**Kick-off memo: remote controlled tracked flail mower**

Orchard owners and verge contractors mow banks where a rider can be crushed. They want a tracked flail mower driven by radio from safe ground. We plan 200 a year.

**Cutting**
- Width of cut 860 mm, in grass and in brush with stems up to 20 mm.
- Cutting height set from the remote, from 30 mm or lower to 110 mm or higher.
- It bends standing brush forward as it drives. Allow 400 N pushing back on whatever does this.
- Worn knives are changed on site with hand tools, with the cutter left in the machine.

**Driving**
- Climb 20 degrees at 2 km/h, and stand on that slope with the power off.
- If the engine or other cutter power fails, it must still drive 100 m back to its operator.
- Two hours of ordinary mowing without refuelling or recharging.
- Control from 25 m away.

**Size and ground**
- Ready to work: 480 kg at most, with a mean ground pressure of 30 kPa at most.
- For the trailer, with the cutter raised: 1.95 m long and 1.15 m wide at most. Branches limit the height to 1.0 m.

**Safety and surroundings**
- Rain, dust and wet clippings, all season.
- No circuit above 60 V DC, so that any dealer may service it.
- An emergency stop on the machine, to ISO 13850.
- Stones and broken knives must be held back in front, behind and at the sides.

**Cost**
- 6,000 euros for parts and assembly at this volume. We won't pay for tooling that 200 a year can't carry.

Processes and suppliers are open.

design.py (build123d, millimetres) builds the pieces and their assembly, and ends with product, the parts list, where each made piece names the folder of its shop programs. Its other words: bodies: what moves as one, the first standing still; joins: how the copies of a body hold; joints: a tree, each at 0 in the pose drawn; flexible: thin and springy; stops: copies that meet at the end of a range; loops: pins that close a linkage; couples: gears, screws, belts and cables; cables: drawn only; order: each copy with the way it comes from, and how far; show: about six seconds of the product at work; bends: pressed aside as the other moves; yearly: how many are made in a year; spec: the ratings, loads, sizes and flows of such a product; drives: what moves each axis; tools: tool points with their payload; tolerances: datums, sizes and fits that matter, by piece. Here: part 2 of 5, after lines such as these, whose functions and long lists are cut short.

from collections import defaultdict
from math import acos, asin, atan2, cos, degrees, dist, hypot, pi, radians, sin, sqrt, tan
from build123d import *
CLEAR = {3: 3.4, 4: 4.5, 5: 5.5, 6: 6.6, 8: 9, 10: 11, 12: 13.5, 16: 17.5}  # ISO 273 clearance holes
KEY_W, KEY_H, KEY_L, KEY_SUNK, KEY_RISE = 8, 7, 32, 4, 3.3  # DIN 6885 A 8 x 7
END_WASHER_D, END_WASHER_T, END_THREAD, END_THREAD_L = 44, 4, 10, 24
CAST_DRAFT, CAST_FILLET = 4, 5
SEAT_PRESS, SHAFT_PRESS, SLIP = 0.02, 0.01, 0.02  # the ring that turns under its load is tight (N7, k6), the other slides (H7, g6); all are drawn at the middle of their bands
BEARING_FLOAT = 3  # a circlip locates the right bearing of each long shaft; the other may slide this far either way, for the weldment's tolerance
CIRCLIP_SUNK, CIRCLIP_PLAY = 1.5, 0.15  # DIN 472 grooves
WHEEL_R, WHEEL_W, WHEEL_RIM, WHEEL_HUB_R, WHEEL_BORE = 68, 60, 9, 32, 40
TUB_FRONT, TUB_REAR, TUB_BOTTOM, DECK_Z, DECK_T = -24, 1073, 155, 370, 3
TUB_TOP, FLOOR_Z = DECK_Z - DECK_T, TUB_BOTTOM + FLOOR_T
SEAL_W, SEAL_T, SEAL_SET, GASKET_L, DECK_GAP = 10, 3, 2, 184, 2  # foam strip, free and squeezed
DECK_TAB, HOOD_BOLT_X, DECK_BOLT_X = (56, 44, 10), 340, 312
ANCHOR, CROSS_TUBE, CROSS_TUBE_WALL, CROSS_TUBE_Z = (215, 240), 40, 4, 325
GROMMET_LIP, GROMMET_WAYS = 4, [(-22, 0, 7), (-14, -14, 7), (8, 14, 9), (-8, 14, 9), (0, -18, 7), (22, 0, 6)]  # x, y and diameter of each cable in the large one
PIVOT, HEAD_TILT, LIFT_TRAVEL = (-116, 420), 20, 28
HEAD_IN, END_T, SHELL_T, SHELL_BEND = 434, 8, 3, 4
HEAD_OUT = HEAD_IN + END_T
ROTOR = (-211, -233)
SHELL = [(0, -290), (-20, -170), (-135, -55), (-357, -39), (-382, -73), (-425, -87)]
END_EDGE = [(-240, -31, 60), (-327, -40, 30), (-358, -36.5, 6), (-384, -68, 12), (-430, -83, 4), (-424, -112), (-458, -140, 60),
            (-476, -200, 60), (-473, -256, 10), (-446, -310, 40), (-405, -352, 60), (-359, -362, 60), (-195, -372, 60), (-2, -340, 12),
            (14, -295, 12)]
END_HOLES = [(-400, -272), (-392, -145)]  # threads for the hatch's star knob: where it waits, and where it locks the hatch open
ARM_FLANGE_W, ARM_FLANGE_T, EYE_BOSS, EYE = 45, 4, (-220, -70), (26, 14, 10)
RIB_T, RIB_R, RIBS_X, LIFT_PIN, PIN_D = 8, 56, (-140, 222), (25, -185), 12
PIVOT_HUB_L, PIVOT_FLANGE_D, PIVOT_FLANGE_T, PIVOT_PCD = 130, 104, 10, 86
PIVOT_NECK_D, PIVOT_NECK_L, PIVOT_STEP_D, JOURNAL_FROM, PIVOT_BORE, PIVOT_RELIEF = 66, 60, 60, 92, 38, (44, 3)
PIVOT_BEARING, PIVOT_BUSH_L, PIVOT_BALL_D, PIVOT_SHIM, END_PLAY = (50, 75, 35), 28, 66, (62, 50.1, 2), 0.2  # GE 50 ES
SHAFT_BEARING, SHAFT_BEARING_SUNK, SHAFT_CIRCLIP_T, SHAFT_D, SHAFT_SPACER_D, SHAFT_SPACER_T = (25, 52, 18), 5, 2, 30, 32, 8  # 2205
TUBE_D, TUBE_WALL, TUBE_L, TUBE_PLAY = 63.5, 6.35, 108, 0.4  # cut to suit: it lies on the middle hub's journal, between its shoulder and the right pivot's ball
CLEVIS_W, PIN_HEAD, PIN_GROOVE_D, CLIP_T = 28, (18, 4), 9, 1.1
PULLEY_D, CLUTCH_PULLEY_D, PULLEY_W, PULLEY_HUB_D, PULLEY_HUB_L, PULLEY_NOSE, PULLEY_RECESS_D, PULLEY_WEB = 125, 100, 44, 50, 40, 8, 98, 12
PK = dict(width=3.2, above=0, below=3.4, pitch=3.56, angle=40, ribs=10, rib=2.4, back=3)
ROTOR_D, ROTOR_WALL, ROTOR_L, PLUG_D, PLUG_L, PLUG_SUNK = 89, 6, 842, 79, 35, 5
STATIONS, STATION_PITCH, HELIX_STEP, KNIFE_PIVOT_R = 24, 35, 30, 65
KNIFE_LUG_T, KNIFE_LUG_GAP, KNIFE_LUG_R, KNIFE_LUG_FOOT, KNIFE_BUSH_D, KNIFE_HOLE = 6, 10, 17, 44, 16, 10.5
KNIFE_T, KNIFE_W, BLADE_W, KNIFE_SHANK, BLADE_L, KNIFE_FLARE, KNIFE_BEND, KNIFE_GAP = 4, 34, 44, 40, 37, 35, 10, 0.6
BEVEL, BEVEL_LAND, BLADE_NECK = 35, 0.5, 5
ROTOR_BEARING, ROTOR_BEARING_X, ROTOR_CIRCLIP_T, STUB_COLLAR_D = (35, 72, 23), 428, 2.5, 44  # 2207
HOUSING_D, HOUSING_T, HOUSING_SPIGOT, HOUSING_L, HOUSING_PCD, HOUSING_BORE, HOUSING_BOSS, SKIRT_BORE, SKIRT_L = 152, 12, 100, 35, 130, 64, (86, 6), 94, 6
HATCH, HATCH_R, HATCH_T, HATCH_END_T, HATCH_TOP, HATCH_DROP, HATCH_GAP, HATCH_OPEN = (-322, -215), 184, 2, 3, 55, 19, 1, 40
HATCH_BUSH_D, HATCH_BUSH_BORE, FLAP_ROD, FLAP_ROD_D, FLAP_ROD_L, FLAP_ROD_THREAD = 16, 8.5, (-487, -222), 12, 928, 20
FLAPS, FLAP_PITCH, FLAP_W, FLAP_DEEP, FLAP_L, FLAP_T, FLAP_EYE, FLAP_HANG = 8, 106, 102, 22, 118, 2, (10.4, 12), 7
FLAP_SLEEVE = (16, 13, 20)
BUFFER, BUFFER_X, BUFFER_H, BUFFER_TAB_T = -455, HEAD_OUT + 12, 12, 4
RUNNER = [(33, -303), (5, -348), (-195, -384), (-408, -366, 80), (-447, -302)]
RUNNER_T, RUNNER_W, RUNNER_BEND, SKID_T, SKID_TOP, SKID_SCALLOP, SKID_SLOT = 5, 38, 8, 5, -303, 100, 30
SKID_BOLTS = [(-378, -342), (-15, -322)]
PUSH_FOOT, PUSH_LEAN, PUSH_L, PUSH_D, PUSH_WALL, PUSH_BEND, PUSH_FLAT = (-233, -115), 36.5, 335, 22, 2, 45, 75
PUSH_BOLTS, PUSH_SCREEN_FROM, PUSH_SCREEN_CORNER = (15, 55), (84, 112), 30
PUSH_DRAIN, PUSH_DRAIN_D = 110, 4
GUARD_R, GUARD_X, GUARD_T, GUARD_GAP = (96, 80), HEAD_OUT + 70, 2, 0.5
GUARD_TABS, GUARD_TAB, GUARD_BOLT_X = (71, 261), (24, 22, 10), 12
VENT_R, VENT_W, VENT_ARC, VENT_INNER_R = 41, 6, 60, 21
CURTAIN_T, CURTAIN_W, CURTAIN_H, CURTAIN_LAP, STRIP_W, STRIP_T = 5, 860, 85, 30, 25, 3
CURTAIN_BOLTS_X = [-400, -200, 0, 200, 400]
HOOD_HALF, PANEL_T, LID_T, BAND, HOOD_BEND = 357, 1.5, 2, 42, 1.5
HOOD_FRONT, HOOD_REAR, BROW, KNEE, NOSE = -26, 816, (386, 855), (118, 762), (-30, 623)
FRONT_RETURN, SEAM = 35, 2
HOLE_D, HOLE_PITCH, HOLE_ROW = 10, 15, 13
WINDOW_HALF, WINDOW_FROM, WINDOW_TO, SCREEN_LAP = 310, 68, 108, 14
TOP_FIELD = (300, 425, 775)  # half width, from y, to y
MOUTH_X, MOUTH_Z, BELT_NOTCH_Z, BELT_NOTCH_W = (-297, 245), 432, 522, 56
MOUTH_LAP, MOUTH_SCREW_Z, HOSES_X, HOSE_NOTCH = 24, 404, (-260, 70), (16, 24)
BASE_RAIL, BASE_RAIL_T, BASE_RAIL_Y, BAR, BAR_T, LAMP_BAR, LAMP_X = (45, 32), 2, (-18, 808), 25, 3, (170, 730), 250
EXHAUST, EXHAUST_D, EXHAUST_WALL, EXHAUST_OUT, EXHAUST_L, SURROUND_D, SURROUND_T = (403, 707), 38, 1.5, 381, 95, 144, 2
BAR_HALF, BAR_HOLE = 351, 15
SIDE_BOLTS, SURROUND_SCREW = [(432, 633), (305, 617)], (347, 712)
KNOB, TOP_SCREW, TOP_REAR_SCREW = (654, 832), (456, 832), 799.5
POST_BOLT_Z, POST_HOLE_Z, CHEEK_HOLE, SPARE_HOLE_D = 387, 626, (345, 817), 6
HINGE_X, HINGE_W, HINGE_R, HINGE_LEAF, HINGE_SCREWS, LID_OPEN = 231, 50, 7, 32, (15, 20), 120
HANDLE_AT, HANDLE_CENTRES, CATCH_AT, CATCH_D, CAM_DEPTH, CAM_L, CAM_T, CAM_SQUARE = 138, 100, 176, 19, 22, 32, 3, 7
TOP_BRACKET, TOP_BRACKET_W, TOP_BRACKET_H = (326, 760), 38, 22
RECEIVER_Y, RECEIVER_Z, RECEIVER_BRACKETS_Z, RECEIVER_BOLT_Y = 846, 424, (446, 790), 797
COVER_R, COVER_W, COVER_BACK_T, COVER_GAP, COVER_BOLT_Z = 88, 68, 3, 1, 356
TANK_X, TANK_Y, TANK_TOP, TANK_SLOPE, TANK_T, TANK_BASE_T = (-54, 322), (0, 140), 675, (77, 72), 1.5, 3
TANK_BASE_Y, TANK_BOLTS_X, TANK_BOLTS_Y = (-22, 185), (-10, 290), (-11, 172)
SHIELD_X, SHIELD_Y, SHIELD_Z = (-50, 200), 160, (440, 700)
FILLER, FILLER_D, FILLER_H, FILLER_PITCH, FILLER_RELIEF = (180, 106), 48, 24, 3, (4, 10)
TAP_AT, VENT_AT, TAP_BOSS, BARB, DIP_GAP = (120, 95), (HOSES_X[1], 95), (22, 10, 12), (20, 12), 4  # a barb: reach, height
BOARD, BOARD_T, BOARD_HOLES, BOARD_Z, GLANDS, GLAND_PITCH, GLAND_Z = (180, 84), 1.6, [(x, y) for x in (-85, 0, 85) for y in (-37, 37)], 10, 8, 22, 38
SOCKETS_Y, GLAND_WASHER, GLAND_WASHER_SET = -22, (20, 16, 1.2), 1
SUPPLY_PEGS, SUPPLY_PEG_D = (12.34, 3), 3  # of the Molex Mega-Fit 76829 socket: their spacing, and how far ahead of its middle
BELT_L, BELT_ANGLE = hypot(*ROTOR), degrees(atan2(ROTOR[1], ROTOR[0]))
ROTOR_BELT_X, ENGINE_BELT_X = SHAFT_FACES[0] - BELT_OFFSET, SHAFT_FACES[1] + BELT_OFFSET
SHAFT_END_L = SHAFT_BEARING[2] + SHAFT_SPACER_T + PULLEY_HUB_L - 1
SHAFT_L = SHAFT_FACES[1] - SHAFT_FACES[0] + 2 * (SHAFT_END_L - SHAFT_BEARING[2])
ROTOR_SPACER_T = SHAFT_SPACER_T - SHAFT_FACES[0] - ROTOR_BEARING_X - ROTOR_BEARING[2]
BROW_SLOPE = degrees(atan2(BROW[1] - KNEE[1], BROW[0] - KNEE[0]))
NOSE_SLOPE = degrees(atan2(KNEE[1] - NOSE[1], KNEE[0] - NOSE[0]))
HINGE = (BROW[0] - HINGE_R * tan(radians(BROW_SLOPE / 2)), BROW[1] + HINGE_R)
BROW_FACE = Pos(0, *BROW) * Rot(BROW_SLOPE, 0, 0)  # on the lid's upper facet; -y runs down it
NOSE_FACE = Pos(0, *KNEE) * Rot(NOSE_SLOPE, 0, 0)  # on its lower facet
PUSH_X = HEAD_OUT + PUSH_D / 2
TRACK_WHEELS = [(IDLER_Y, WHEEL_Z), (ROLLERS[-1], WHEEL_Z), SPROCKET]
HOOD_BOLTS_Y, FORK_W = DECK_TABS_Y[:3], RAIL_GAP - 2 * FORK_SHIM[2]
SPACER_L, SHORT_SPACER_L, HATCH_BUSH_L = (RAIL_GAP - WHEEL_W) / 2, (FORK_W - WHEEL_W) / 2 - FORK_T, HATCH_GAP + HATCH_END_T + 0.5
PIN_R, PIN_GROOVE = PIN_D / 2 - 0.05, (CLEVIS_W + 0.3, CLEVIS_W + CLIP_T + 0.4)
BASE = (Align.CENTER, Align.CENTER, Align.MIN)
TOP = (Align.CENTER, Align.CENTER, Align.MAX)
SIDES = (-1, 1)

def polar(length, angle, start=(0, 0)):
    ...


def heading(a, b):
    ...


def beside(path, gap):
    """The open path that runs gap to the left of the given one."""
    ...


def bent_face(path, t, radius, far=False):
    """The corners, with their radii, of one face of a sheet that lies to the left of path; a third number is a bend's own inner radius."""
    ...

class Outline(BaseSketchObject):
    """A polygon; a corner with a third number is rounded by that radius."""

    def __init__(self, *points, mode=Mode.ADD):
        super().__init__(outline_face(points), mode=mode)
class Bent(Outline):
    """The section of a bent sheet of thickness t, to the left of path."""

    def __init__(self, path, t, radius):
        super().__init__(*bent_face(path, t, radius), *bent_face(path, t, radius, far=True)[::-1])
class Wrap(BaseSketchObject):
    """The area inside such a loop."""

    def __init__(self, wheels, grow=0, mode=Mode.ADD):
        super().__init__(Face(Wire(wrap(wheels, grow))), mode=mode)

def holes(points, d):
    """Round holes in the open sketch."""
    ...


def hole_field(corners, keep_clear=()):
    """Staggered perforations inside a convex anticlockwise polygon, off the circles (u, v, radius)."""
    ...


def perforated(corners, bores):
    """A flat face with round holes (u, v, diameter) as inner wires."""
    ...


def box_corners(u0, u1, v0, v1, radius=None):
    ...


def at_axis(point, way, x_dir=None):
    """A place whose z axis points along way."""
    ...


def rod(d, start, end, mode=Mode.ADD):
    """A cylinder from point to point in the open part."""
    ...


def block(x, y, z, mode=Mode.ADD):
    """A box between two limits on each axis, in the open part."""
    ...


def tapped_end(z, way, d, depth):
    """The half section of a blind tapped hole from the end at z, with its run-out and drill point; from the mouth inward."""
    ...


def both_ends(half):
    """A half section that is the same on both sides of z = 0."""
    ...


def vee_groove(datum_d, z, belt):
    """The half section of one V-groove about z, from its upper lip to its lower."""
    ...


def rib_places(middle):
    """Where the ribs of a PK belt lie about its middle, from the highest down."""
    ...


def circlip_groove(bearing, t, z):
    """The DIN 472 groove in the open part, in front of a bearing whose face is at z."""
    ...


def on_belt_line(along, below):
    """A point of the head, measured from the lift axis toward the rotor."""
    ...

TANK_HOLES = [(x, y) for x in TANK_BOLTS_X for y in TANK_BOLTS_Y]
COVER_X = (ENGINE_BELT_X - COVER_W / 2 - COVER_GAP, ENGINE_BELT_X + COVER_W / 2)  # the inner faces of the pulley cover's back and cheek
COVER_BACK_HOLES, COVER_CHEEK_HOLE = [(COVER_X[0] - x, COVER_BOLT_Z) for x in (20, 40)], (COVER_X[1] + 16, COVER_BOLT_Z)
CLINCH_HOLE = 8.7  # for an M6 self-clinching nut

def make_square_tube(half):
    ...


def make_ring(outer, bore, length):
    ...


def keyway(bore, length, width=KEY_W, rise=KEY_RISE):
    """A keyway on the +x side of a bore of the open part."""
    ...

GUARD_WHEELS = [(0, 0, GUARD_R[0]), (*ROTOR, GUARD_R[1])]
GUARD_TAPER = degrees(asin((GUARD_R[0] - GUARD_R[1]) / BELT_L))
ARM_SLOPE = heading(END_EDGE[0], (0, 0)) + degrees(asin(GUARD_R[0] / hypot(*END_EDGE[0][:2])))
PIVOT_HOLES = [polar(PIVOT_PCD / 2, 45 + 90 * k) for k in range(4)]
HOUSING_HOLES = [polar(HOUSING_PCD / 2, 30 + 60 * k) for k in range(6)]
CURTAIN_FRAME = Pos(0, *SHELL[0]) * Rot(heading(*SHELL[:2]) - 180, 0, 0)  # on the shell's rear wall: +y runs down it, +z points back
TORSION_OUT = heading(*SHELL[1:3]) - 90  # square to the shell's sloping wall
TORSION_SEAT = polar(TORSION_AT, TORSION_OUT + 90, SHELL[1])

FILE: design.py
def make_head_shell():
    with BuildPart() as part:
        with BuildSketch(Plane.YZ):
            Bent(SHELL, SHELL_T, SHELL_BEND)
        extrude(amount=HEAD_IN, both=True)
        with Locations(*[CURTAIN_FRAME * Pos(x, -CURTAIN_LAP / 2) for x in CURTAIN_BOLTS_X]):
            Cylinder(CLEAR[6] / 2, 4 * SHELL_T, mode=Mode.SUBTRACT)
    return part.part


def make_torsion_tube():
    """It keeps the open shell from twisting when one skid or corner takes the load. It is welded to the shell along both edges, and all round to the end plates."""
    return make_square_tube(HEAD_IN)


def make_shredding_bar():
    with BuildPart() as part:
        Box(2 * HEAD_IN - 40, 6, 30, align=TOP)
    return part.part


def make_arm_flange():
    length = dist(END_EDGE[0][:2], polar(GUARD_R[0], ARM_SLOPE + 90))
    with BuildPart() as part:
        with BuildSketch():
            Outline((0, 0), (0, -length - 14), (ARM_FLANGE_W, -length - 14), (ARM_FLANGE_W, 0, 12))
            holes([(ARM_FLANGE_W / 2, -length)], SPARE_HOLE_D)
        extrude(amount=-ARM_FLANGE_T)
    return part.part


def make_head_rib():
    """It sits on the shell, astride the torsion tube, and carries a pivot hub and the actuator's pin."""
    low, high = polar(55, heading(SHELL[1], SHELL[0]), SHELL[1]), polar(70, heading(SHELL[2], SHELL[3]), SHELL[2])
    seat = [(*p, SHELL_BEND + SHELL_T) for p in SHELL[1:3]]
    with BuildPart() as part:
        with BuildSketch(Plane.YZ):
            Outline(high, seat[1], seat[0], low, (LIFT_PIN[0] + 14, LIFT_PIN[1] - 20, 14), (LIFT_PIN[0] + 14, LIFT_PIN[1] + 40), polar(RIB_R, -8), polar(RIB_R, 115), (high[0], high[1] + 10))
            Circle(RIB_R)
            with Locations(TORSION_SEAT):
                RectangleRounded(2 * CROSS_TUBE + 0.4, CROSS_TUBE + 0.4, 2 * CROSS_TUBE_WALL, rotation=TORSION_OUT, mode=Mode.SUBTRACT)
            holes([(0, 0)], PIVOT_NECK_D + 0.4)
            holes(PIVOT_HOLES, 8)
            holes([LIFT_PIN], PIN_D + 0.2)
        extrude(amount=RIB_T)
    return part.part


def make_eye_boss():
    return make_ring(*EYE)


def make_guard_tab():
    length, height, t = GUARD_TAB
    with BuildPart() as part:
        with BuildSketch():
            Outline(*box_corners(0, height, -length / 2, length / 2))
            holes([(GUARD_BOLT_X, 0)], 8)
        extrude(amount=t)
    return part.part


def make_buffer_tab():
    with BuildPart() as part:
        with BuildSketch():
            Outline((0, -15), (26, -15, 8), (26, 15, 8), (0, 15))
            holes([(BUFFER_X - HEAD_OUT, 0)], CLEAR[6])
        extrude(amount=BUFFER_TAB_T / 2, both=True)
    return part.part


def pivot_hub_section():
    """Outside, from the journal's end to the flange's face. The journal carries the shaft tube, and the step's shoulder the shims."""
    journal, step, neck, flange = (PIVOT_BEARING[0] - 2 * SLIP) / 2, PIVOT_STEP_D / 2, PIVOT_NECK_D / 2, PIVOT_FLANGE_D / 2
    return [(journal - 1, PIVOT_HUB_L), (journal, PIVOT_HUB_L - 1), (journal, JOURNAL_FROM), (step, JOURNAL_FROM), (step, PIVOT_NECK_L), (neck, PIVOT_NECK_L),
            (neck, PIVOT_FLANGE_T), (flange, PIVOT_FLANGE_T), (flange, 1), (flange - 1, 0)]


def pivot_hub_bore():
    seat, depth, (relief, deep) = (SHAFT_BEARING[1] + SLIP) / 2, SHAFT_BEARING_SUNK + SHAFT_BEARING[2], PIVOT_RELIEF
    return [(seat + 1, 0), (seat, 1), (seat, depth), (relief / 2, depth), (relief / 2, depth + deep), (PIVOT_BORE / 2, depth + deep), (PIVOT_BORE / 2, PIVOT_HUB_L)]


def make_pivot_hub():
    with BuildPart() as part:
        with BuildSketch(Plane.XZ):
            Outline(*pivot_hub_section(), *pivot_hub_bore())
        revolve(axis=Axis.Z)
        circlip_groove(SHAFT_BEARING, SHAFT_CIRCLIP_T, SHAFT_BEARING_SUNK)
        with Locations(*PIVOT_HOLES):
            Cylinder(CLEAR[8] / 2, PIVOT_FLANGE_T, align=BASE, mode=Mode.SUBTRACT)
    return part.part


def make_shaft_tube():
    return make_ring(TUBE_D, TUBE_D - 2 * TUBE_WALL, TUBE_L)


def key_seat(z, d):
    """A closed keyseat on the +x side of a shaft of the open part, about z."""
    with BuildSketch(Plane((d / 2 - KEY_SUNK, 0, z), x_dir=(0, 0, 1), z_dir=(1, 0, 0))) as seat:
        SlotOverall(KEY_L, KEY_W)
    extrude(seat.sketch, amount=KEY_H, mode=Mode.SUBTRACT)


KEY_FROM_END = KEY_L / 2 + 4


def cross_shaft_section():
    r, end = (SHAFT_BEARING[0] + SHAFT_PRESS) / 2, SHAFT_L / 2
    return [(r - 1, end), (r, end - 1), (r, end - SHAFT_END_L), (SHAFT_D / 2, end - SHAFT_END_L)]


def make_cross_shaft():
    half = tapped_end(SHAFT_L / 2, -1, END_THREAD, END_THREAD_L)[::-1] + cross_shaft_section()
    with BuildPart() as part:
        with BuildSketch(Plane.XZ):
            Outline(*both_ends(half))
        revolve(axis=Axis.Z)
        for s in SIDES:
            key_seat(s * (SHAFT_L / 2 - KEY_FROM_END), SHAFT_BEARING[0])
    return part.part


def make_shaft_spacer():
    return make_ring(SHAFT_SPACER_D, SHAFT_BEARING[0] + 0.5, SHAFT_SPACER_T)


def make_rotor_spacer():
    return make_ring(END_WASHER_D, SHAFT_BEARING[0] + 0.5, ROTOR_SPACER_T)


PULLEY_L, PULLEY_R = PULLEY_NOSE + PULLEY_W, PULLEY_D / 2
PULLEY_GROOVES = rib_places(PULLEY_NOSE + PULLEY_W / 2)


def pulley_pocket(stock=0):
    """The cast pocket between hub and rim, from the hub's end to the rim's, each with that much stock."""
    slope, web = tan(radians(CAST_DRAFT)), PULLEY_NOSE + PULLEY_WEB
    hub = lambda z: (PULLEY_HUB_D / 2 + (PULLEY_HUB_L - z) * slope, z)
    rim = lambda z: (PULLEY_RECESS_D / 2 - (PULLEY_L - z) * slope, z)
    return [hub(PULLEY_HUB_L + stock), (*hub(web), CAST_FILLET), (*rim(web), CAST_FILLET), rim(PULLEY_L + stock)]


def make_pulley():
    bore = SHAFT_BEARING[0] / 2
    with BuildPart() as part:
        with BuildSketch(Plane.XZ):
            Outline((bore, PULLEY_HUB_L), *pulley_pocket(), (PULLEY_R, PULLEY_L),
                    *[p for z in PULLEY_GROOVES for p in vee_groove(PULLEY_D, z, PK)],
                    (PULLEY_R, PULLEY_NOSE), (PULLEY_HUB_D / 2, PULLEY_NOSE), (PULLEY_HUB_D / 2, 0), (bore + 1, 0), (bore, 1))
        revolve(axis=Axis.Z)
        keyway(2 * bore, PULLEY_L)
    return part.part


def make_lift_pin():
    (head, high), r, (first, last) = PIN_HEAD, PIN_R, PIN_GROOVE
    with BuildPart() as part:
        with BuildSketch(Plane.XZ):
            Outline((0, -high), (head / 2, -high), (head / 2, 0), (r, 0), (r, first), (PIN_GROOVE_D / 2, first), (PIN_GROOVE_D / 2, last), (r, last),
                    (r, first + 4), (r - 1, first + 5), (0, first + 5))
        revolve(axis=Axis.Z)
    return part.part


# ---------------------------------------------------------------- rotor
def plug_seat():
    """The counterbore in the tube's end at z = 0, from its mouth."""
    return [(PLUG_D / 2 + 1, 0), (PLUG_D / 2, 1), (PLUG_D / 2, PLUG_L), (ROTOR_D / 2 - ROTOR_WALL, PLUG_L)]


def make_rotor_tube():
    """The plugs stop on the counterbores' shoulders, deep enough to be welded inside the tube."""
    with BuildPart() as part:
        with BuildSketch(Plane.XZ):
            Outline((ROTOR_D / 2, 0), *plug_seat(), *[(r, ROTOR_L - z) for r, z in plug_seat()[::-1]], (ROTOR_D / 2, ROTOR_L))
        revolve(axis=Axis.Z)
    return part.part


def stub_section(drive):
    """Outside, from the free end to the plug; z = 0 is the end of the tube."""
    seat, plug = (ROTOR_BEARING[0] + SHAFT_PRESS) / 2, PLUG_D / 2 - 0.05
    shoulder = ROTOR_BEARING_X - ROTOR_L / 2 + (0 if drive else BEARING_FLOAT)
    end, r = shoulder + ROTOR_BEARING[2] - 0.5, SHAFT_BEARING[0] / 2
    tip = end + ROTOR_SPACER_T + PULLEY_HUB_L - 0.5
    return [(r - 1, tip), (r, tip - 1), (r, end)] * drive + [(seat - 1, end), (seat, end - 1), (seat, shoulder), (STUB_COLLAR_D / 2, shoulder), (STUB_COLLAR_D / 2, -PLUG_SUNK),
                                                             (plug, -PLUG_SUNK), (plug, 1 - PLUG_L), (plug - 1, -PLUG_L)]


def make_stub(drive):
    tip = stub_section(drive)[0][1]
    with BuildPart() as part:
        with BuildSketch(Plane.XZ):
            Outline(*tapped_end(tip, -1, END_THREAD, END_THREAD_L)[::-1], *stub_section(drive), (0, -PLUG_L))
        revolve(axis=Axis.Z)
        if drive:
            key_seat(tip - KEY_FROM_END, SHAFT_BEARING[0])
    return part.part


def make_drive_stub():
    return make_stub(True)


def make_idle_stub():
    return make_stub(False)


def make_knife_lug():
    foot = sqrt((ROTOR_D / 2) ** 2 - (KNIFE_LUG_FOOT / 2) ** 2)
    with BuildPart() as part:
        with BuildSketch():
            Outline((foot, -KNIFE_LUG_FOOT / 2), (KNIFE_PIVOT_R + KNIFE_LUG_R, 3 - KNIFE_LUG_R, 15), (KNIFE_PIVOT_R + KNIFE_LUG_R, KNIFE_LUG_R - 3, 15), (foot, KNIFE_LUG_FOOT / 2))
            holes([(0, 0)], ROTOR_D)
            holes([(KNIFE_PIVOT_R, 0)], KNIFE_HOLE)
        extrude(amount=KNIFE_LUG_T)
    return part.part


def make_knife_bush():
    return make_ring(KNIFE_BUSH_D, KNIFE_HOLE, KNIFE_LUG_GAP)


KNIFE_CORNER = (KNIFE_BEND + KNIFE_T) * tan(radians(KNIFE_FLARE / 2))
KNIFE_EYE = Pos(-KNIFE_CORNER, 0, KNIFE_T) * Rot(0, -KNIFE_FLARE, 0) * Pos(-KNIFE_SHANK, 0, 0)  # on the knife's back, at its hole


def make_knife():
    """The blade lies flat along +x and has two cutting edges; the shank is bent down from it."""
    corner, eye_r = (-KNIFE_CORNER, KNIFE_T), KNIFE_W / 2
    run = (KNIFE_T - BEVEL_LAND) / tan(radians(BEVEL))
    with BuildPart() as part:
        with BuildSketch(Plane.XZ):
            Bent([(BLADE_L, KNIFE_T), corner, polar(KNIFE_SHANK, 180 + KNIFE_FLARE, corner)], KNIFE_T, KNIFE_BEND)
        extrude(amount=eye_r, both=True)
        with BuildSketch():
            Outline((BLADE_NECK, -eye_r), (BLADE_NECK + 5, -BLADE_W / 2), (BLADE_L, -BLADE_W / 2), (BLADE_L, BLADE_W / 2), (BLADE_NECK + 5, BLADE_W / 2), (BLADE_NECK, eye_r))
        extrude(amount=KNIFE_T)
        with Locations(KNIFE_EYE):
            Cylinder(eye_r, KNIFE_T, arc_size=180, rotation=(0, 0, 90), align=(Align.CENTER, Align.MIN, Align.MAX))
            Cylinder(KNIFE_BUSH_D / 2 + 0.25, KNIFE_T, align=TOP, mode=Mode.SUBTRACT)
        with BuildSketch(Plane.YZ):
            for s in SIDES:
                Outline((s * BLADE_W / 2, BEVEL_LAND), (s * BLADE_W / 2, KNIFE_T), (s * (BLADE_W / 2 - run), KNIFE_T))
        extrude(amount=BLADE_L, mode=Mode.SUBTRACT)
    return part.part


def housing_section():
    """Outside, from the anti-wrap skirt to the boss; z = 0 is the flange's outer face."""
    spigot, flange, boss, high = HOUSING_SPIGOT / 2, HOUSING_D / 2, HOUSING_BOSS[0] / 2, HOUSING_BOSS[1]
    return [(spigot - 1, HOUSING_L), (spigot, HOUSING_L - 1), (spigot, HOUSING_T), (flange, HOUSING_T), (flange, 1), (flange - 1, 0), (boss, 0), (boss, 1 - high), (boss - 1, -high)]


HOUSING_SHOULDER = HEAD_OUT + HOUSING_T - ROTOR_BEARING_X


def housing_bore():
    seat, mouth, skirt = (ROTOR_BEARING[1] + SLIP) / 2, -HOUSING_BOSS[1], HOUSING_L - SKIRT_L
    return [(seat + 1, mouth), (seat, mouth + 1), (seat, HOUSING_SHOULDER), (HOUSING_BORE / 2, HOUSING_SHOULDER), (HOUSING_BORE / 2, skirt), (SKIRT_BORE / 2, skirt), (SKIRT_BORE / 2, HOUSING_L)]


def make_rotor_housing():
    with BuildPart() as part:
        with BuildSketch(Plane.XZ):
            Outline(*housing_section(), *housing_bore())
        revolve(axis=Axis.Z)
        circlip_groove(ROTOR_BEARING, ROTOR_CIRCLIP_T, HOUSING_SHOULDER - ROTOR_BEARING[2])
        with Locations(*HOUSING_HOLES):
            Cylinder(CLEAR[8] / 2, HOUSING_T, align=BASE, mode=Mode.SUBTRACT)
    return part.part


# ---------------------------------------------------------------- hatch, flaps, skids and guards
HATCH_IN = HEAD_OUT + HATCH_GAP
HATCH_LOW = 180 + degrees(asin(HATCH_DROP / (HATCH_R - HATCH_T)))
HATCH_LOCK = polar(dist(HATCH, END_HOLES[1]), heading(HATCH, END_HOLES[1]) + HATCH_OPEN)  # it meets the end plate's upper thread when the hatch is open


def make_hatch_skin():
    with BuildPart() as part:
        with BuildSketch(Plane.YZ):
            Circle(HATCH_R)
            Circle(HATCH_R - HATCH_T, mode=Mode.SUBTRACT)
            Outline((0, 0), polar(2 * HATCH_R, 180 - HATCH_TOP), polar(2 * HATCH_R, HATCH_LOW), mode=Mode.INTERSECT)
        extrude(amount=HATCH_IN + HATCH_END_T, both=True)
    return part.part


def make_hatch_end():
    r = HATCH_R - HATCH_T
    top = polar(r, 180 - HATCH_TOP)
    back = heading(top, (0, 0)) + degrees(asin(HATCH_DROP / r))
    heel = (HATCH_DROP * tan(radians((back + 180) / 2)), -HATCH_DROP, HATCH_DROP)
    with BuildPart() as part:
        with BuildSketch(Plane.YZ):
            Outline(heel, polar(-r, back, top), (-2 * r, r), (-2 * r, -HATCH_DROP))
            Circle(r, mode=Mode.INTERSECT)
            holes([(0, 0)], HATCH_BUSH_D + 0.4)
            holes([(FLAP_ROD[0] - HATCH[0], FLAP_ROD[1] - HATCH[1])], FLAP_ROD_D + 0.5)
            holes([HATCH_LOCK], CLEAR[8])  # wide for the star knob's M6 stud, so that it finds its thread
        extrude(amount=HATCH_END_T)
    return part.part


def make_hatch_bush():
    return make_ring(HATCH_BUSH_D, HATCH_BUSH_BORE, HATCH_BUSH_L)


def make_flap_rod():
    with BuildPart() as part:
        with BuildSketch(Plane.YZ):
            Circle(FLAP_ROD_D / 2)
        extrude(amount=FLAP_ROD_L / 2, both=True)
    return part.part


def make_flap():
    """A shallow channel that hangs by its flanges; the rod is at the origin."""
    face, half = -FLAP_EYE[0], FLAP_W / 2
    with BuildPart() as part:
        with BuildSketch(Plane.XY.offset(FLAP_EYE[1])):
            Bent([(-half, face + FLAP_DEEP), (-half, face), (half, face), (half, face + FLAP_DEEP)], FLAP_T, FLAP_T)
        extrude(amount=-FLAP_L)
        rod(FLAP_ROD_D + 0.8, (-FLAP_W, 0.5, 0), (FLAP_W, 0.5, 0), Mode.SUBTRACT)
    return part.part


def make_flap_sleeve():
    return make_ring(*FLAP_SLEEVE)


def make_skid_runner():
    with BuildPart() as part:
        with BuildSketch(Plane.YZ):
            Bent(RUNNER[::-1], RUNNER_T, RUNNER_BEND)
        extrude(amount=RUNNER_W)
    return part.part


def make_skid_plate():
    seat = bent_face(RUNNER[::-1], RUNNER_T, RUNNER_BEND, far=True)
    with BuildPart() as part:
        with BuildSketch(Plane.YZ):
            Outline(*seat, (8, -272, 10), (-50, -272, 14), (-100, SKID_TOP, 30), (-330, SKID_TOP + 4, 30))
            holes([ROTOR], 2 * SKID_SCALLOP)
            with Locations(*[(y, z + SKID_SLOT / 2) for y, z in SKID_BOLTS]):
                SlotCenterToCenter(SKID_SLOT, CLEAR[10], rotation=90, mode=Mode.SUBTRACT)
        extrude(amount=SKID_T)
    return part.part


def make_push_tube():
    """Both feet are pressed flat, flush with the side that lies on the end plate."""
    r, wide, round_from = PUSH_D / 2, pi * (PUSH_D - PUSH_WALL) / 2 + PUSH_WALL, PUSH_FLAT + 1.2 * PUSH_D
    with BuildPart() as part:
        with BuildLine() as path:
            FilletPolyline((-PUSH_X, round_from), (-PUSH_X, PUSH_L), (PUSH_X, PUSH_L), (PUSH_X, round_from), radius=PUSH_BEND)
        with BuildSketch(Plane((-PUSH_X, round_from, 0), x_dir=(1, 0, 0), z_dir=(0, 1, 0))):
            Circle(r)
            Circle(r - PUSH_WALL, mode=Mode.SUBTRACT)
        sweep(path=path.line)
        for s in SIDES:
            across = lambda x, y: Plane((s * x, y, 0), x_dir=(0, 0, 1), z_dir=(0, 1, 0))
            for wall, mode in ((0, Mode.ADD), (PUSH_WALL, Mode.SUBTRACT)):
                with BuildSketch(across(HEAD_OUT + PUSH_WALL, PUSH_FLAT)):
                    SlotOverall(wide - 2 * wall, max(2 * (PUSH_WALL - wall), 0.2))
                with BuildSketch(across(PUSH_X, round_from)):
                    SlotOverall(PUSH_D - 2 * wall + 0.02, PUSH_D - 2 * wall - 0.02)
                loft(ruled=True, mode=mode)
            with BuildSketch(across(HEAD_OUT + PUSH_WALL, 0)):
                SlotOverall(wide, 2 * PUSH_WALL)
            extrude(amount=PUSH_FLAT)
            rod(PUSH_DRAIN_D, (s * PUSH_X, PUSH_DRAIN, 0), (s * (PUSH_X - PUSH_D), PUSH_DRAIN, 0), Mode.SUBTRACT)
        for y in PUSH_BOLTS:
            rod(CLEAR[8], (-PUSH_X, y, 0), (PUSH_X, y, 0), Mode.SUBTRACT)
    return part.part


def make_push_screen():
    """Its lower part reaches down between the end plates."""
    x, inner, (low, step), cut = PUSH_X, HEAD_IN - 3, PUSH_SCREEN_FROM, PUSH_SCREEN_CORNER
    side = [(inner, low), (inner, step), (x, step), (x, PUSH_L - cut), (x - cut, PUSH_L)]
    field = [(inner - 5, low + 5), (x - 9, step + 30), (x - 9, PUSH_L - cut - 6), (x - cut - 6, PUSH_L - 9)]
    both = lambda half: half + [(-u, v) for u, v in half[::-1]]
    with BuildPart() as part:
        extrude(perforated(both(side), hole_field(both(field), [(s * x, step, 24) for s in SIDES])), amount=PANEL_T, dir=(0, 0, 1), clean=False)
    return part.part


def guard_bolt_places():
    """On the outside of the belt guard's rim, two above and two below; z points out of it."""
    places = []
    for s in SIDES:
        out = BELT_ANGLE + s * (90 - GUARD_TAPER)
        for along in GUARD_TABS:
            point = polar(along, BELT_ANGLE - s * GUARD_TAPER, polar(GUARD_R[0], out))
            places.append(at_axis((-HEAD_OUT - GUARD_BOLT_X, *point), (0, *polar(1, out))))
    return places


def make_guard_rim():
    """One strip, rolled at both ends and welded shut in its lower side."""
    with BuildPart() as part:
        with BuildSketch(Plane.YZ.offset(GUARD_T - GUARD_X)):
            Wrap(GUARD_WHEELS)
            Wrap(GUARD_WHEELS, -GUARD_T, mode=Mode.SUBTRACT)
            with Locations(on_belt_line(BELT_L / 2, sum(GUARD_R) / 2)):
                Rectangle(0.5, 20, rotation=BELT_ANGLE - GUARD_TAPER, mode=Mode.SUBTRACT)
        extrude(amount=GUARD_X - GUARD_T - HEAD_OUT - GUARD_GAP)
        with Locations(*guard_bolt_places()):
            Cylinder(CLEAR[8] / 2, 4 * GUARD_T, mode=Mode.SUBTRACT)
    return part.part


def make_guard_face():
    with BuildPart() as part:
        with BuildSketch(Plane.YZ):
            Wrap(GUARD_WHEELS)
            for centre in ((0, 0), ROTOR):
                for r, arc, angles in ((VENT_R, VENT_ARC, range(0, 360, 90)), (VENT_INNER_R, VENT_ARC, (0, 180))):
                    for angle in angles:
                        ends = [polar(r, HEAD_TILT + angle + k * arc / 2, centre) for k in (-1, 0, 1)]
                        SlotArc(Edge.make_three_point_arc(*ends), VENT_W, mode=Mode.SUBTRACT)
                holes([polar(VENT_INNER_R, HEAD_TILT + angle, centre) for angle in (90, 270)], 9)
                with Locations(centre):
                    SlotOverall(20, VENT_W + 2, rotation=HEAD_TILT + 90, mode=Mode.SUBTRACT)
        extrude(amount=GUARD_T)
    return part.part


def make_curtain():
    with BuildPart() as part:
        with BuildSketch():
            Outline(*box_corners(-CURTAIN_W / 2, CURTAIN_W / 2, -CURTAIN_LAP, CURTAIN_H - CURTAIN_LAP, 3))
            holes([(x, -CURTAIN_LAP / 2) for x in CURTAIN_BOLTS_X], 7)
        extrude(amount=CURTAIN_T)
    return part.part


def make_curtain_strip():
    with BuildPart() as part:
        with BuildSketch():
            RectangleRounded(CURTAIN_W, STRIP_W, 3)
            holes([(x, 0) for x in CURTAIN_BOLTS_X], CLEAR[6])
        extrude(amount=STRIP_T)
    return part.part


# ---------------------------------------------------------------- hood
ROOF = [(HOOD_REAR, BROW[1]), BROW, KNEE, NOSE]
HOOD_IN = HOOD_HALF - PANEL_T
RECEIVER_HOLES = [(RECEIVER_BOLT_Y, z) for z in RECEIVER_BRACKETS_Z]
HINGE_HOLES = [s * HINGE_X + k * HINGE_SCREWS[0] for s in SIDES for k in SIDES]
COVER_HOLES = [(ENGINE_BELT_X + s * 20, PIVOT[1] + COVER_R + 32) for s in SIDES]
MOUTH_SCREWS = [(x + s * MOUTH_LAP / 2, MOUTH_SCREW_Z) for s, x in zip(SIDES, MOUTH_X)]
BELT_NOTCH_X = [ENGINE_BELT_X + s * BELT_NOTCH_W / 2 for s in SIDES]
POST_HOLES = [(RECEIVER_BOLT_Y, POST_BOLT_Z, CLEAR[6]), (RECEIVER_BOLT_Y, POST_HOLE_Z, SPARE_HOLE_D)]


def under_nose(depth, y):
    """The point at y that lies depth under the lid's lower facet."""
    return y, KNEE[1] - (KNEE[0] - y) * tan(radians(NOSE_SLOPE)) - depth / cos(radians(NOSE_SLOPE))


def make_hood_side(right):
    """The right one has the exhaust's hole and the receiver's bolts."""
    front, rear = HOOD_FRONT + 2 * PANEL_T + 1, HOOD_REAR - 2 * PANEL_T - 1
    top, field = beside(ROOF, 6), beside(ROOF, BAND - 6)
    corners = [(front, DECK_Z), (rear, DECK_Z), (rear, top[0][1]), *top[1:3], under_nose(6, front)]
    first, last = HOOD_FRONT + FRONT_RETURN, HOOD_REAR - BAND
    field = [(first, DECK_Z + 6), (last, DECK_Z + 6), (last, field[0][1]), *field[1:3], under_nose(BAND - 6, first)]
    bores = [(*KNOB, CLINCH_HOLE), (*TOP_SCREW, CLINCH_HOLE), *POST_HOLES]
    if right:
        bores += [(*EXHAUST, EXHAUST_D + 22), (*SURROUND_SCREW, CLEAR[6])] + [(*p, CLEAR[8]) for p in SIDE_BOLTS] + [(*p, CLINCH_HOLE) for p in RECEIVER_HOLES]
    clear = [(y, z, d / 2 + 6) for y, z, d in bores]
    with BuildPart() as part:
        extrude(Plane.YZ * perforated(corners, bores + hole_field(field, clear)), amount=PANEL_T, dir=(1, 0, 0), clean=False)
    return part.part


def make_right_hood_side():
    return make_hood_side(True)


def make_left_hood_side():
    return make_hood_side(False)

def make_hood_front():
    half, bend = HOOD_HALF + PANEL_T, PANEL_T + HOOD_BEND
    top, edge = under_nose(LID_T, HOOD_FRONT)[1], HOOD_FRONT + FRONT_RETURN
    notch = BELT_NOTCH_X
    with BuildPart() as part:
        with BuildSketch(Plane.XY.offset(DECK_Z)):
            Bent([(-half, edge), (-half, HOOD_FRONT), (half, HOOD_FRONT), (half, edge)], PANEL_T, HOOD_BEND)
        extrude(amount=top - DECK_Z)
        with BuildSketch(Plane.XZ.offset(-HOOD_FRONT)):
            Outline((MOUTH_X[0], DECK_Z), (MOUTH_X[1], DECK_Z), (MOUTH_X[1], MOUTH_Z, 10), (notch[1], MOUTH_Z, 4), (notch[1], BELT_NOTCH_Z, 6), (notch[0], BELT_NOTCH_Z, 6),
                    (notch[0], MOUTH_Z, 4), (MOUTH_X[0], MOUTH_Z, 10))
            with Locations(*COVER_HOLES, *MOUTH_SCREWS):
                Circle(CLEAR[6] / 2)
        extrude(amount=PANEL_T, both=True, mode=Mode.SUBTRACT)
        with BuildSketch(Plane.YZ):  # the returns end under the lid's cheeks
            Outline((HOOD_FRONT + bend + 2, top), (edge, top - 16), (edge, top))
        extrude(amount=half, both=True, mode=Mode.SUBTRACT)
    return part.part


def make_mouth_screen():
    """It shuts the mouth from inside and bridges the belt's notch; the drain and vent hoses pass under it."""
    (right, left), notch, low, top, bridge = MOUTH_X, BELT_NOTCH_X, DECK_Z + 1, MOUTH_Z + MOUTH_LAP / 2, COVER_HOLES[0][1] + 14
    gap = lambda u0, u1, z: [(u0, low), (u0, z), (u1, z), (u1, low)]
    drain, vent = (gap(x - HOSE_NOTCH[0] / 2, x + HOSE_NOTCH[0] / 2, DECK_Z + HOSE_NOTCH[1]) for x in HOSES_X)
    corners = [(right - MOUTH_LAP, low), *drain, *gap(*notch, BELT_NOTCH_Z), *vent, (left + MOUTH_LAP, low), (left + MOUTH_LAP, top),
               (notch[1] + 16, top), (notch[1] + 16, bridge), (notch[0] - 16, bridge), (notch[0] - 16, top), (right - MOUTH_LAP, top)]
    field = hole_field(box_corners(right, left, low + 6, MOUTH_Z), [(x, low + 10, 22) for x in HOSES_X])
    bores = [bore for bore in field if abs(bore[0] - ENGINE_BELT_X) > BELT_NOTCH_W / 2 + HOLE_D] + [(*p, CLINCH_HOLE) for p in COVER_HOLES + MOUTH_SCREWS]
    with BuildPart() as part:
        extrude(Plane.XZ * perforated(corners, bores), amount=PANEL_T, dir=(0, 1, 0), clean=False)
    return part.part


def make_hood_rear():
    half, edge, top = HOOD_HALF + PANEL_T, HOOD_REAR - BAND, BROW[1] - PANEL_T
    with BuildPart() as part:
        with BuildSketch(Plane.XY.offset(DECK_Z)):
            Bent([(half, edge), (half, HOOD_REAR), (-half, HOOD_REAR), (-half, edge)], PANEL_T, HOOD_BEND)
        extrude(amount=top - DECK_Z)
        for s in SIDES:  # room for the top's flanges
            block((s * (HOOD_IN - 2), s * half), (edge, HOOD_REAR), (BROW[1] - BAND - 1, top), Mode.SUBTRACT)
        with BuildSketch(Plane.XZ.offset(-HOOD_REAR)):  # cooling slots
            with Locations((0, 660)):
                with GridLocations(140, 24, 4, 10):
                    SlotOverall(120, 10)
        extrude(amount=PANEL_T, mode=Mode.SUBTRACT)
        for y, z in RECEIVER_HOLES:
            rod(CLEAR[6], (-half, y, z), (-HOOD_HALF, y, z), Mode.SUBTRACT)
        for y, z, d in POST_HOLES:
            rod(d, (-half, y, z), (half, y, z), Mode.SUBTRACT)
    return part.part


def make_base_rail():
    high, wide = BASE_RAIL
    with BuildPart() as part:
        with BuildSketch(Plane.XZ):
            Bent([(-wide, 0), (0, 0), (0, high)], BASE_RAIL_T, BASE_RAIL_T)
        extrude(amount=(BASE_RAIL_Y[1] - BASE_RAIL_Y[0]) / 2, both=True)
        for y in {s * (y - sum(BASE_RAIL_Y) / 2) for y in HOOD_BOLTS_Y for s in SIDES}:  # holes for either side
            rod(CLEAR[8] + 1, (HOOD_BOLT_X - HOOD_IN, y, 0), (HOOD_BOLT_X - HOOD_IN, y, BASE_RAIL_T), Mode.SUBTRACT)
        for y in (s * (RECEIVER_BOLT_Y - sum(BASE_RAIL_Y) / 2) for s in SIDES):
            rod(CLEAR[6], (0, y, POST_BOLT_Z - DECK_Z), (-BASE_RAIL_T, y, POST_BOLT_Z - DECK_Z), Mode.SUBTRACT)
    return part.part


def make_hood_bar(holes_x, d, half=BAR_HALF):
    """A length of angle with its heel on the x axis; the leg along +z is drilled."""
    with BuildPart() as part:
        with BuildSketch(Plane.YZ):
            Outline((0, 0), (BAR, 0), (BAR, BAR_T), (BAR_T, BAR_T), (BAR_T, BAR), (0, BAR))
        extrude(amount=half, both=True)
        for x in holes_x:
            rod(d, (x, 0, BAR_HOLE), (x, BAR_T, BAR_HOLE), Mode.SUBTRACT)
    return part.part


def make_lamp_bar():
    return make_hood_bar([s * LAMP_X for s in SIDES], CLEAR[6], HOOD_IN)


def make_rear_bar():
    return make_hood_bar([0], CLINCH_HOLE)


def make_hinge_bar():
    return make_hood_bar(HINGE_HOLES, CLEAR[5])


TOP_BRACKET_HOLES = [(TOP_BRACKET[0] + s * 10, TOP_BRACKET[1] + 14) for s in SIDES]


def make_hood_top():
    half, front, top = HOOD_HALF + PANEL_T, BROW[0] + SEAM, BROW[1]
    flat = half - PANEL_T - HOOD_BEND
    bores = hole_field(box_corners(-TOP_FIELD[0], TOP_FIELD[0], *TOP_FIELD[1:]))
    bores += [(x, HINGE[0] + HINGE_SCREWS[1], CLEAR[5]) for x in HINGE_HOLES] + [(0, TOP_REAR_SCREW, CLEAR[6])] + [(*p, CLEAR[5]) for p in TOP_BRACKET_HOLES]
    with BuildPart() as part:
        with BuildSketch(Plane.XZ.offset(-HOOD_REAR)):
            Bent([(half, top - BAND), (half, top), (flat, top)], PANEL_T, HOOD_BEND)
            mirror(about=Plane.YZ)
        extrude(amount=HOOD_REAR - front)
        for y, z in (KNOB, TOP_SCREW):
            rod(CLEAR[6] + 1, (-half, y, z), (half, y, z), Mode.SUBTRACT)
        extrude(Pos(0, 0, top) * perforated(box_corners(-flat, flat, front, HOOD_REAR), bores), amount=PANEL_T, dir=(0, 0, -1))
    return part.part


LID = [polar(-SEAM, BROW_SLOPE, BROW), KNEE, NOSE]
LID_HALF = HOOD_HALF + 2 * LID_T
LID_HINGE_SCREW = HINGE_SCREWS[1] - HINGE_R * tan(radians(BROW_SLOPE / 2))


def make_lid():
    with BuildPart() as part:
        with BuildSketch(Plane.YZ):
            Bent(LID, LID_T, LID_T)
        extrude(amount=LID_HALF, both=True)
        first, last = polar(-WINDOW_FROM, BROW_SLOPE, BROW), polar(-WINDOW_TO, NOSE_SLOPE, KNEE)
        with BuildSketch(Plane.YZ):
            Outline(*beside([first, KNEE, last], -5), *beside([first, KNEE, last], 5)[::-1])
        extrude(amount=WINDOW_HALF, both=True, mode=Mode.SUBTRACT)
        bores = [(BROW_FACE * Pos(x, -LID_HINGE_SCREW), CLEAR[5]) for x in HINGE_HOLES] + [(NOSE_FACE * Pos(0, -CATCH_AT), CATCH_D + 0.4)]
        for place, d in bores + [(NOSE_FACE * Pos(s * HANDLE_CENTRES / 2, -HANDLE_AT), CLEAR[6]) for s in SIDES]:
            with Locations(place):
                Cylinder(d / 2, 4 * LID_T, mode=Mode.SUBTRACT)
    return part.part


def make_lid_cheek():
    seat, hem = bent_face(LID, LID_T, LID_T, far=True), beside(LID, BAND)
    edge, top = HOOD_FRONT + FRONT_RETURN, under_nose(LID_T, HOOD_FRONT)[1]
    with BuildPart() as part:
        with BuildSketch(Plane.YZ):
            Outline(*seat[:2], under_nose(LID_T, HOOD_FRONT + 2), (edge + 4, top - 15, 2), (*hem[1], 10), (seat[0][0], BROW[1] - BAND - 3))
            holes([CHEEK_HOLE], SPARE_HOLE_D)
        extrude(amount=LID_T)
    return part.part


def make_lid_screen(length, lap_first):
    """It lies under the lid's window on one facet, and stops 1.5 short of the knee."""
    half, margin = WINDOW_HALF + SCREEN_LAP, (SCREEN_LAP, 2) if lap_first else (2, SCREEN_LAP)
    with BuildPart() as part:
        field = box_corners(-WINDOW_HALF, WINDOW_HALF, margin[1] - length, -margin[0])
        extrude(perforated(box_corners(-half, half, -length, 0), hole_field(field)), amount=PANEL_T, dir=(0, 0, -1), clean=False)
    return part.part


def make_upper_screen():
    return make_lid_screen(round(dist(BROW, KNEE)) - WINDOW_FROM + SCREEN_LAP - 1.5, True)


def make_lower_screen():
    return make_lid_screen(WINDOW_TO + SCREEN_LAP - 1.5, False)


def make_catch_keeper():
    wall = HOOD_FRONT + PANEL_T
    corner = under_nose(CAM_DEPTH - 2.2, wall)
    with BuildPart() as part:
        with BuildSketch(Plane.YZ):
            Bent([polar(17, NOSE_SLOPE, corner), corner, (wall, corner[1] - 25)], 2, 2)
        extrude(amount=20, both=True)
    return part.part


def make_catch_cam():
    with BuildPart() as part:
        with BuildSketch():
            SlotCenterPoint((0, (10 - CAM_L) / 2), (0, 0), 20)
            Rectangle(CAM_SQUARE + 0.2, CAM_SQUARE + 0.2, mode=Mode.SUBTRACT)
        extrude(amount=-CAM_T)
    return part.part


COVER_TOP, COVER_LOW = PIVOT[1] + COVER_R + 16, PIVOT[1] - COVER_R
COVER_NOSE = [(PIVOT[0] - 40, COVER_TOP - 10, 20), (PIVOT[0] - COVER_R, PIVOT[1] + 40, 20), (PIVOT[0] - COVER_R, PIVOT[1] - 40, 20), (PIVOT[0] - 40, COVER_LOW, 20)]


def make_pulley_cover():
    """A band from the hood's front round the cross shaft's pulley to the front plate. With its cheek it comes off to the left."""
    wall = HOOD_FRONT - PANEL_T
    with BuildPart() as part:
        with BuildSketch(Plane.YZ):
            Bent([(wall, COVER_TOP + 30), (wall, COVER_TOP), *COVER_NOSE, (HOOD_FRONT, COVER_LOW)], PANEL_T, HOOD_BEND)
        extrude(amount=COVER_W / 2, both=True)
        for x, z in COVER_HOLES:
            rod(CLEAR[6], (x - ENGINE_BELT_X, wall, z), (x - ENGINE_BELT_X, HOOD_FRONT, z), Mode.SUBTRACT)
    return part.part


def make_cover_side(side, t, bolts):
    """A wall of the cover, with a foot that is bent away from the belt onto the front plate."""
    x, edge, foot = COVER_X[side > 0], TUB_FRONT - 2 * t, max(abs(u - COVER_X[side > 0]) for u, _ in bolts) + 12
    section = [(x, edge - 10), (x, TUB_FRONT), (x + side * foot, TUB_FRONT)]
    with BuildPart() as part:
        with BuildSketch(Plane.YZ.offset(x)):
            Outline((edge, COVER_TOP), *COVER_NOSE, (edge, COVER_LOW))
            if side < 0:  # round the pivot hub's flange
                holes([PIVOT], PIVOT_FLANGE_D + 8)
        extrude(amount=side * t)
        with BuildSketch(Plane.XY.offset(COVER_LOW)):
            Bent(section[::-side], t, t)
        extrude(amount=TUB_TOP - COVER_LOW + 1)
        for u, z in bolts:
            rod(CLEAR[6], (u, TUB_FRONT, z), (u, TUB_FRONT - t, z), Mode.SUBTRACT)
    return part.part


def make_cover_back():
    return make_cover_side(-1, COVER_BACK_T, COVER_BACK_HOLES)


def make_cover_cheek():
    return make_cover_side(1, PANEL_T, [COVER_CHEEK_HOLE])


def make_exhaust_surround():
    with BuildPart() as part:
        with BuildSketch(Plane.YZ):
            with Locations(EXHAUST):
                Circle(SURROUND_D / 2)
            SlotCenterPoint(SIDE_BOLTS[0], polar(0.1, heading(SIDE_BOLTS[0], EXHAUST), SIDE_BOLTS[0]), 24)
            holes([EXHAUST], EXHAUST_D + 0.4)
            holes([SIDE_BOLTS[0]], CLEAR[8])
            holes([SURROUND_SCREW], CLEAR[6])
        extrude(amount=SURROUND_T)
    return part.part


def make_exhaust_stub():
    return make_ring(EXHAUST_D, EXHAUST_D - 2 * EXHAUST_WALL, EXHAUST_L)


def make_heat_shield():
    with BuildPart() as part:
        with BuildSketch(Plane.YZ):
            Outline(*box_corners(SIDE_BOLTS[1][0] - 18, EXHAUST[0] + 50, SIDE_BOLTS[1][1] - 18, EXHAUST[1] + 50, 12))
            holes([EXHAUST], EXHAUST_D + 22)
            holes(SIDE_BOLTS, CLEAR[8])
            holes([SURROUND_SCREW], CLEAR[6])
        extrude(amount=PANEL_T)
    return part.part


def make_receiver_bracket():
    with BuildPart() as part:
        with BuildSketch(Plane.YZ):
            Outline(*box_corners(RECEIVER_BOLT_Y - 14, RECEIVER_Y + 26, -18, 18, 6))
            holes([(y, 0) for y in (RECEIVER_BOLT_Y, RECEIVER_Y - 12, RECEIVER_Y + 12)], CLEAR[6])
        extrude(amount=3)
    return part.part


def make_top_bracket():
    """An angle for an accessory."""
    with BuildPart() as part:
        with BuildSketch(Plane.YZ):
            Bent([(0, TOP_BRACKET_H), (0, 0), (24, 0)], 2, 2)
        extrude(amount=TOP_BRACKET_W / 2, both=True)
        for x, y in TOP_BRACKET_HOLES:
            x, y = x - TOP_BRACKET[0], y - TOP_BRACKET[1]
            rod(CLEAR[5], (x, y, 0), (x, y, 2), Mode.SUBTRACT)
            rod(8, (x, 0, TOP_BRACKET_H - 8), (x, 2, TOP_BRACKET_H - 8), Mode.SUBTRACT)
    return part.part


# ---------------------------------------------------------------- fuel tank and board
TANK_FLOOR = DECK_Z + TANK_BASE_T
TANK_SHELL = [(TANK_Y[1], TANK_TOP), (TANK_Y[0] + TANK_SLOPE[0], TANK_TOP), (TANK_Y[0], TANK_TOP - TANK_SLOPE[1]), (TANK_Y[0], TANK_FLOOR)]


def make_tank_base():
    with BuildPart() as part:
        with BuildSketch():
            Outline(*box_corners(TANK_X[0] - 4, TANK_X[1] + 1, *TANK_BASE_Y, 6))
            holes(TANK_HOLES, CLEAR[6])
        extrude(amount=TANK_BASE_T)
    return part.part


def make_tank_front():
    with BuildPart() as part:
        with BuildSketch(Plane.YZ.offset(TANK_X[0])):
            Bent(TANK_SHELL, TANK_T, TANK_T)
        extrude(amount=TANK_X[1] - TANK_X[0])
        for at, d in ((FILLER, FILLER_D - 8), (TAP_AT, TAP_BOSS[1]), (VENT_AT, TAP_BOSS[1])):
            rod(d, (*at, TANK_TOP - TANK_T), (*at, TANK_TOP), Mode.SUBTRACT)
    return part.part


def make_tank_back():
    """The rear wall and both ends."""
    (right, left), (front, rear) = TANK_X, TANK_Y
    inside = bent_face(TANK_SHELL, TANK_T, TANK_T, far=True)
    with BuildPart() as part:
        with BuildSketch(Plane.XY.offset(TANK_FLOOR)):
            Bent([(left, front), (left, rear), (right, rear), (right, front)], TANK_T, TANK_T)
        extrude(amount=TANK_TOP - TANK_FLOOR)
        with BuildSketch(Plane.YZ):
            Outline(*inside, (rear, TANK_FLOOR))
        extrude(amount=2 * left, both=True, mode=Mode.INTERSECT)
    return part.part


def make_tank_shield():
    """It stands between the front cylinder and the tank, with air on both sides, and keeps spilt fuel off the engine."""
    (right, left), (low, high) = SHIELD_X, SHIELD_Z
    with BuildPart() as part:
        with BuildSketch(Plane.XY.offset(low)):
            Bent([(left, TANK_Y[1]), (left, SHIELD_Y), (right, SHIELD_Y), (right, TANK_Y[1])], TANK_T, TANK_T)
        extrude(amount=high - low)
    return part.part


def make_filler_neck():
    """Threaded M48 x 3 for the cap."""
    with BuildPart() as part:
        with BuildSketch(Plane.XZ):
            r, (low, high) = FILLER_D / 2, FILLER_RELIEF
            Outline((r - 5, 0), (r, 0), (r, low), (r - 2, low), (r - 2, high), (r, high), (r, FILLER_H - 2), (r - 2, FILLER_H), (r - 5, FILLER_H))
        revolve(axis=Axis.Z)
    return part.part


def make_tap_boss():
    """Tapped M10, for the fuel tap and for the roll-over valve."""
    return make_ring(*TAP_BOSS)


def make_control_board():
    with BuildPart() as part:
        with BuildSketch():
            RectangleRounded(*BOARD, 3)
            holes(BOARD_HOLES, 3.2)
            holes([(GLANDS_X[0] + s * SUPPLY_PEGS[0] / 2, SOCKETS_Y - SUPPLY_PEGS[1]) for s in SIDES], SUPPLY_PEG_D)
        extrude(amount=BOARD_T)
    return part.part


# ---------------------------------------------------------------- standard parts
FLATS = {5: 8, 6: 10, 8: 13, 10: 16, 12: 18}
BOLT_HEAD = {6: 4, 8: 5.3, 10: 6.4, 12: 7.5}
NUT_H, LOCK_NUT_H = {5: 4.7, 6: 5.2, 8: 6.8, 10: 8.4, 12: 10.8}, {5: 6.2, 6: 7, 8: 9.2, 10: 11.4, 12: 14.4}
WASHER = {8: (16, 8.4, 1.6), 10: (20, 10.5, 2), 12: (24, 13, 2.5)}
WIDE_WASHER = {8: (24, 8.4, 2), 12: (37, 13, 3)}
ROUND_HEAD = {3: (5.6, 2.4), 4: (8, 3.1), 5: (9.5, 2.75), 6: (10.5, 3.3), 8: (14, 4.4)}


def hexagon(flats, height, z=0):
    """A hexagonal prism in the open part."""
    with BuildSketch(Plane.XY.offset(z)) as outline:
        RegularPolygon(flats / 2, 6, major_radius=False)
    extrude(outline.sketch, amount=height)


def make_bolt(d, length):
    with BuildPart() as part:
        hexagon(FLATS[d], BOLT_HEAD[d])
        Cylinder(d / 2, length, align=TOP)
    return part.part


def make_flange_bolt(d, length):
    with BuildPart() as part:
        hexagon(FLATS[d], d)
        Cylinder(d + 1, 1.2, align=BASE)
        Cylinder(d / 2, length, align=TOP)
    return part.part


def make_button_screw(d, length):
    across, high = ROUND_HEAD[d]
    with BuildPart() as part:
        Cone(across / 2, d * 0.45, high, align=BASE)
        Cylinder(d / 2, length, align=TOP)
    return part.part


def make_cap_screw(d, length):
    with BuildPart() as part:
        Cylinder(FLATS[d] / 2, d, align=BASE)
        Cylinder(d / 2, length, align=TOP)
    return part.part


def make_nut(d, lock=True):
    with BuildPart() as part:
        hexagon(FLATS[d], NUT_H[d])
        if lock:
            Cylinder(FLATS[d] * 0.45, LOCK_NUT_H[d], align=BASE)
        Cylinder(d / 2, 2 * d, align=BASE, mode=Mode.SUBTRACT)
    return part.part


def make_panel_nut(d):
    with BuildPart() as part:
        hexagon(d + 4, 5)
        Cylinder(d / 2, 5, align=BASE, mode=Mode.SUBTRACT)
    return part.part


def make_clinch_nut():
    with BuildPart() as part:
        Cylinder(5.5, 4, align=BASE)
        Cylinder(CLINCH_HOLE / 2, 0.9, align=TOP)
        Cylinder(3, 10, mode=Mode.SUBTRACT)
    return part.part


def make_threaded_rod(d, length):
    with BuildPart() as part:
        Cylinder(d / 2, length, align=TOP)
    return part.part


def make_bearing_ring(bearing, outer):
    bore, outside, width = bearing
    split, play = round(bore + 0.32 * (outside - bore), 1) / 2, 0.05 * outer
    seat, race = (outside if outer else bore) / 2, split + play
    first, last = width / 4 - play, 3 * width / 4 + play
    with BuildPart() as part:
        with BuildSketch(Plane.XZ):
            Outline((seat, 0, 1), (race, 0), (race, first), (race + 2, first), (race + 2, last), (race, last), (race, width), (seat, width, 1))
        revolve(axis=Axis.Z)
    return part.part


def make_circlip(bearing, t):
    """DIN 472, as it sits in its groove."""
    r = bearing[1] / 2 + CIRCLIP_SUNK
    with BuildPart() as part:
        with BuildSketch():
            Circle(r)
            with Locations((1, 0)):
                Circle(0.87 * r, mode=Mode.SUBTRACT)
            Outline(*box_corners(0, 2 * r, -6, 6), mode=Mode.SUBTRACT)
        extrude(amount=t)
    return part.part


def make_key():
    with BuildPart() as part:
        with BuildSketch():
            SlotOverall(KEY_L, KEY_W)
        extrude(amount=KEY_H)
    return part.part


def make_e_clip():
    with BuildPart() as part:
        with BuildSketch():
            Circle(9.25)
            Circle(PIN_GROOVE_D / 2, mode=Mode.SUBTRACT)
            Outline(*box_corners(0, 10, -3.8, 3.8), mode=Mode.SUBTRACT)
        extrude(amount=CLIP_T)
    return part.part


def make_gland():
    with BuildPart() as part:
        hexagon(19, 3.5)
        Cylinder(8, 8, align=TOP)
        with Locations((0, 0, 3.5)):
            Cylinder(10.4, 21.5, align=BASE)
        Cylinder(4, 60, mode=Mode.SUBTRACT)
    return part.part


def make_grommet(length, width, ways=()):
    """It lines a round or slotted hole of that size in 3 mm sheet; its lip lies on z = 0. With ways (x, y, diameter) it is shut but for its cables."""
    with BuildPart() as part:
        for grow, amount, mode in ((GROMMET_LIP, 3, Mode.ADD), (0.2, -5, Mode.ADD), (-3, -6 if ways else 6, Mode.SUBTRACT)):
            with BuildSketch():
                SlotOverall(length + 2 * grow, width + 2 * grow) if length > width else Circle(width / 2 + grow)
            extrude(amount=amount, both=mode == Mode.SUBTRACT and not ways, mode=mode)
        for x, y, d in ways:
            rod(d, (x, y, -6), (x, y, 6), Mode.SUBTRACT)
    return part.part


def make_seal(length):
    with BuildPart() as part:
        Box(length, SEAL_W, SEAL_T, align=BASE)
    return part.part


# ---------------------------------------------------------------- bought units
TRACK_LOOP = [(*wheel, WHEEL_R) for wheel in TRACK_WHEELS]
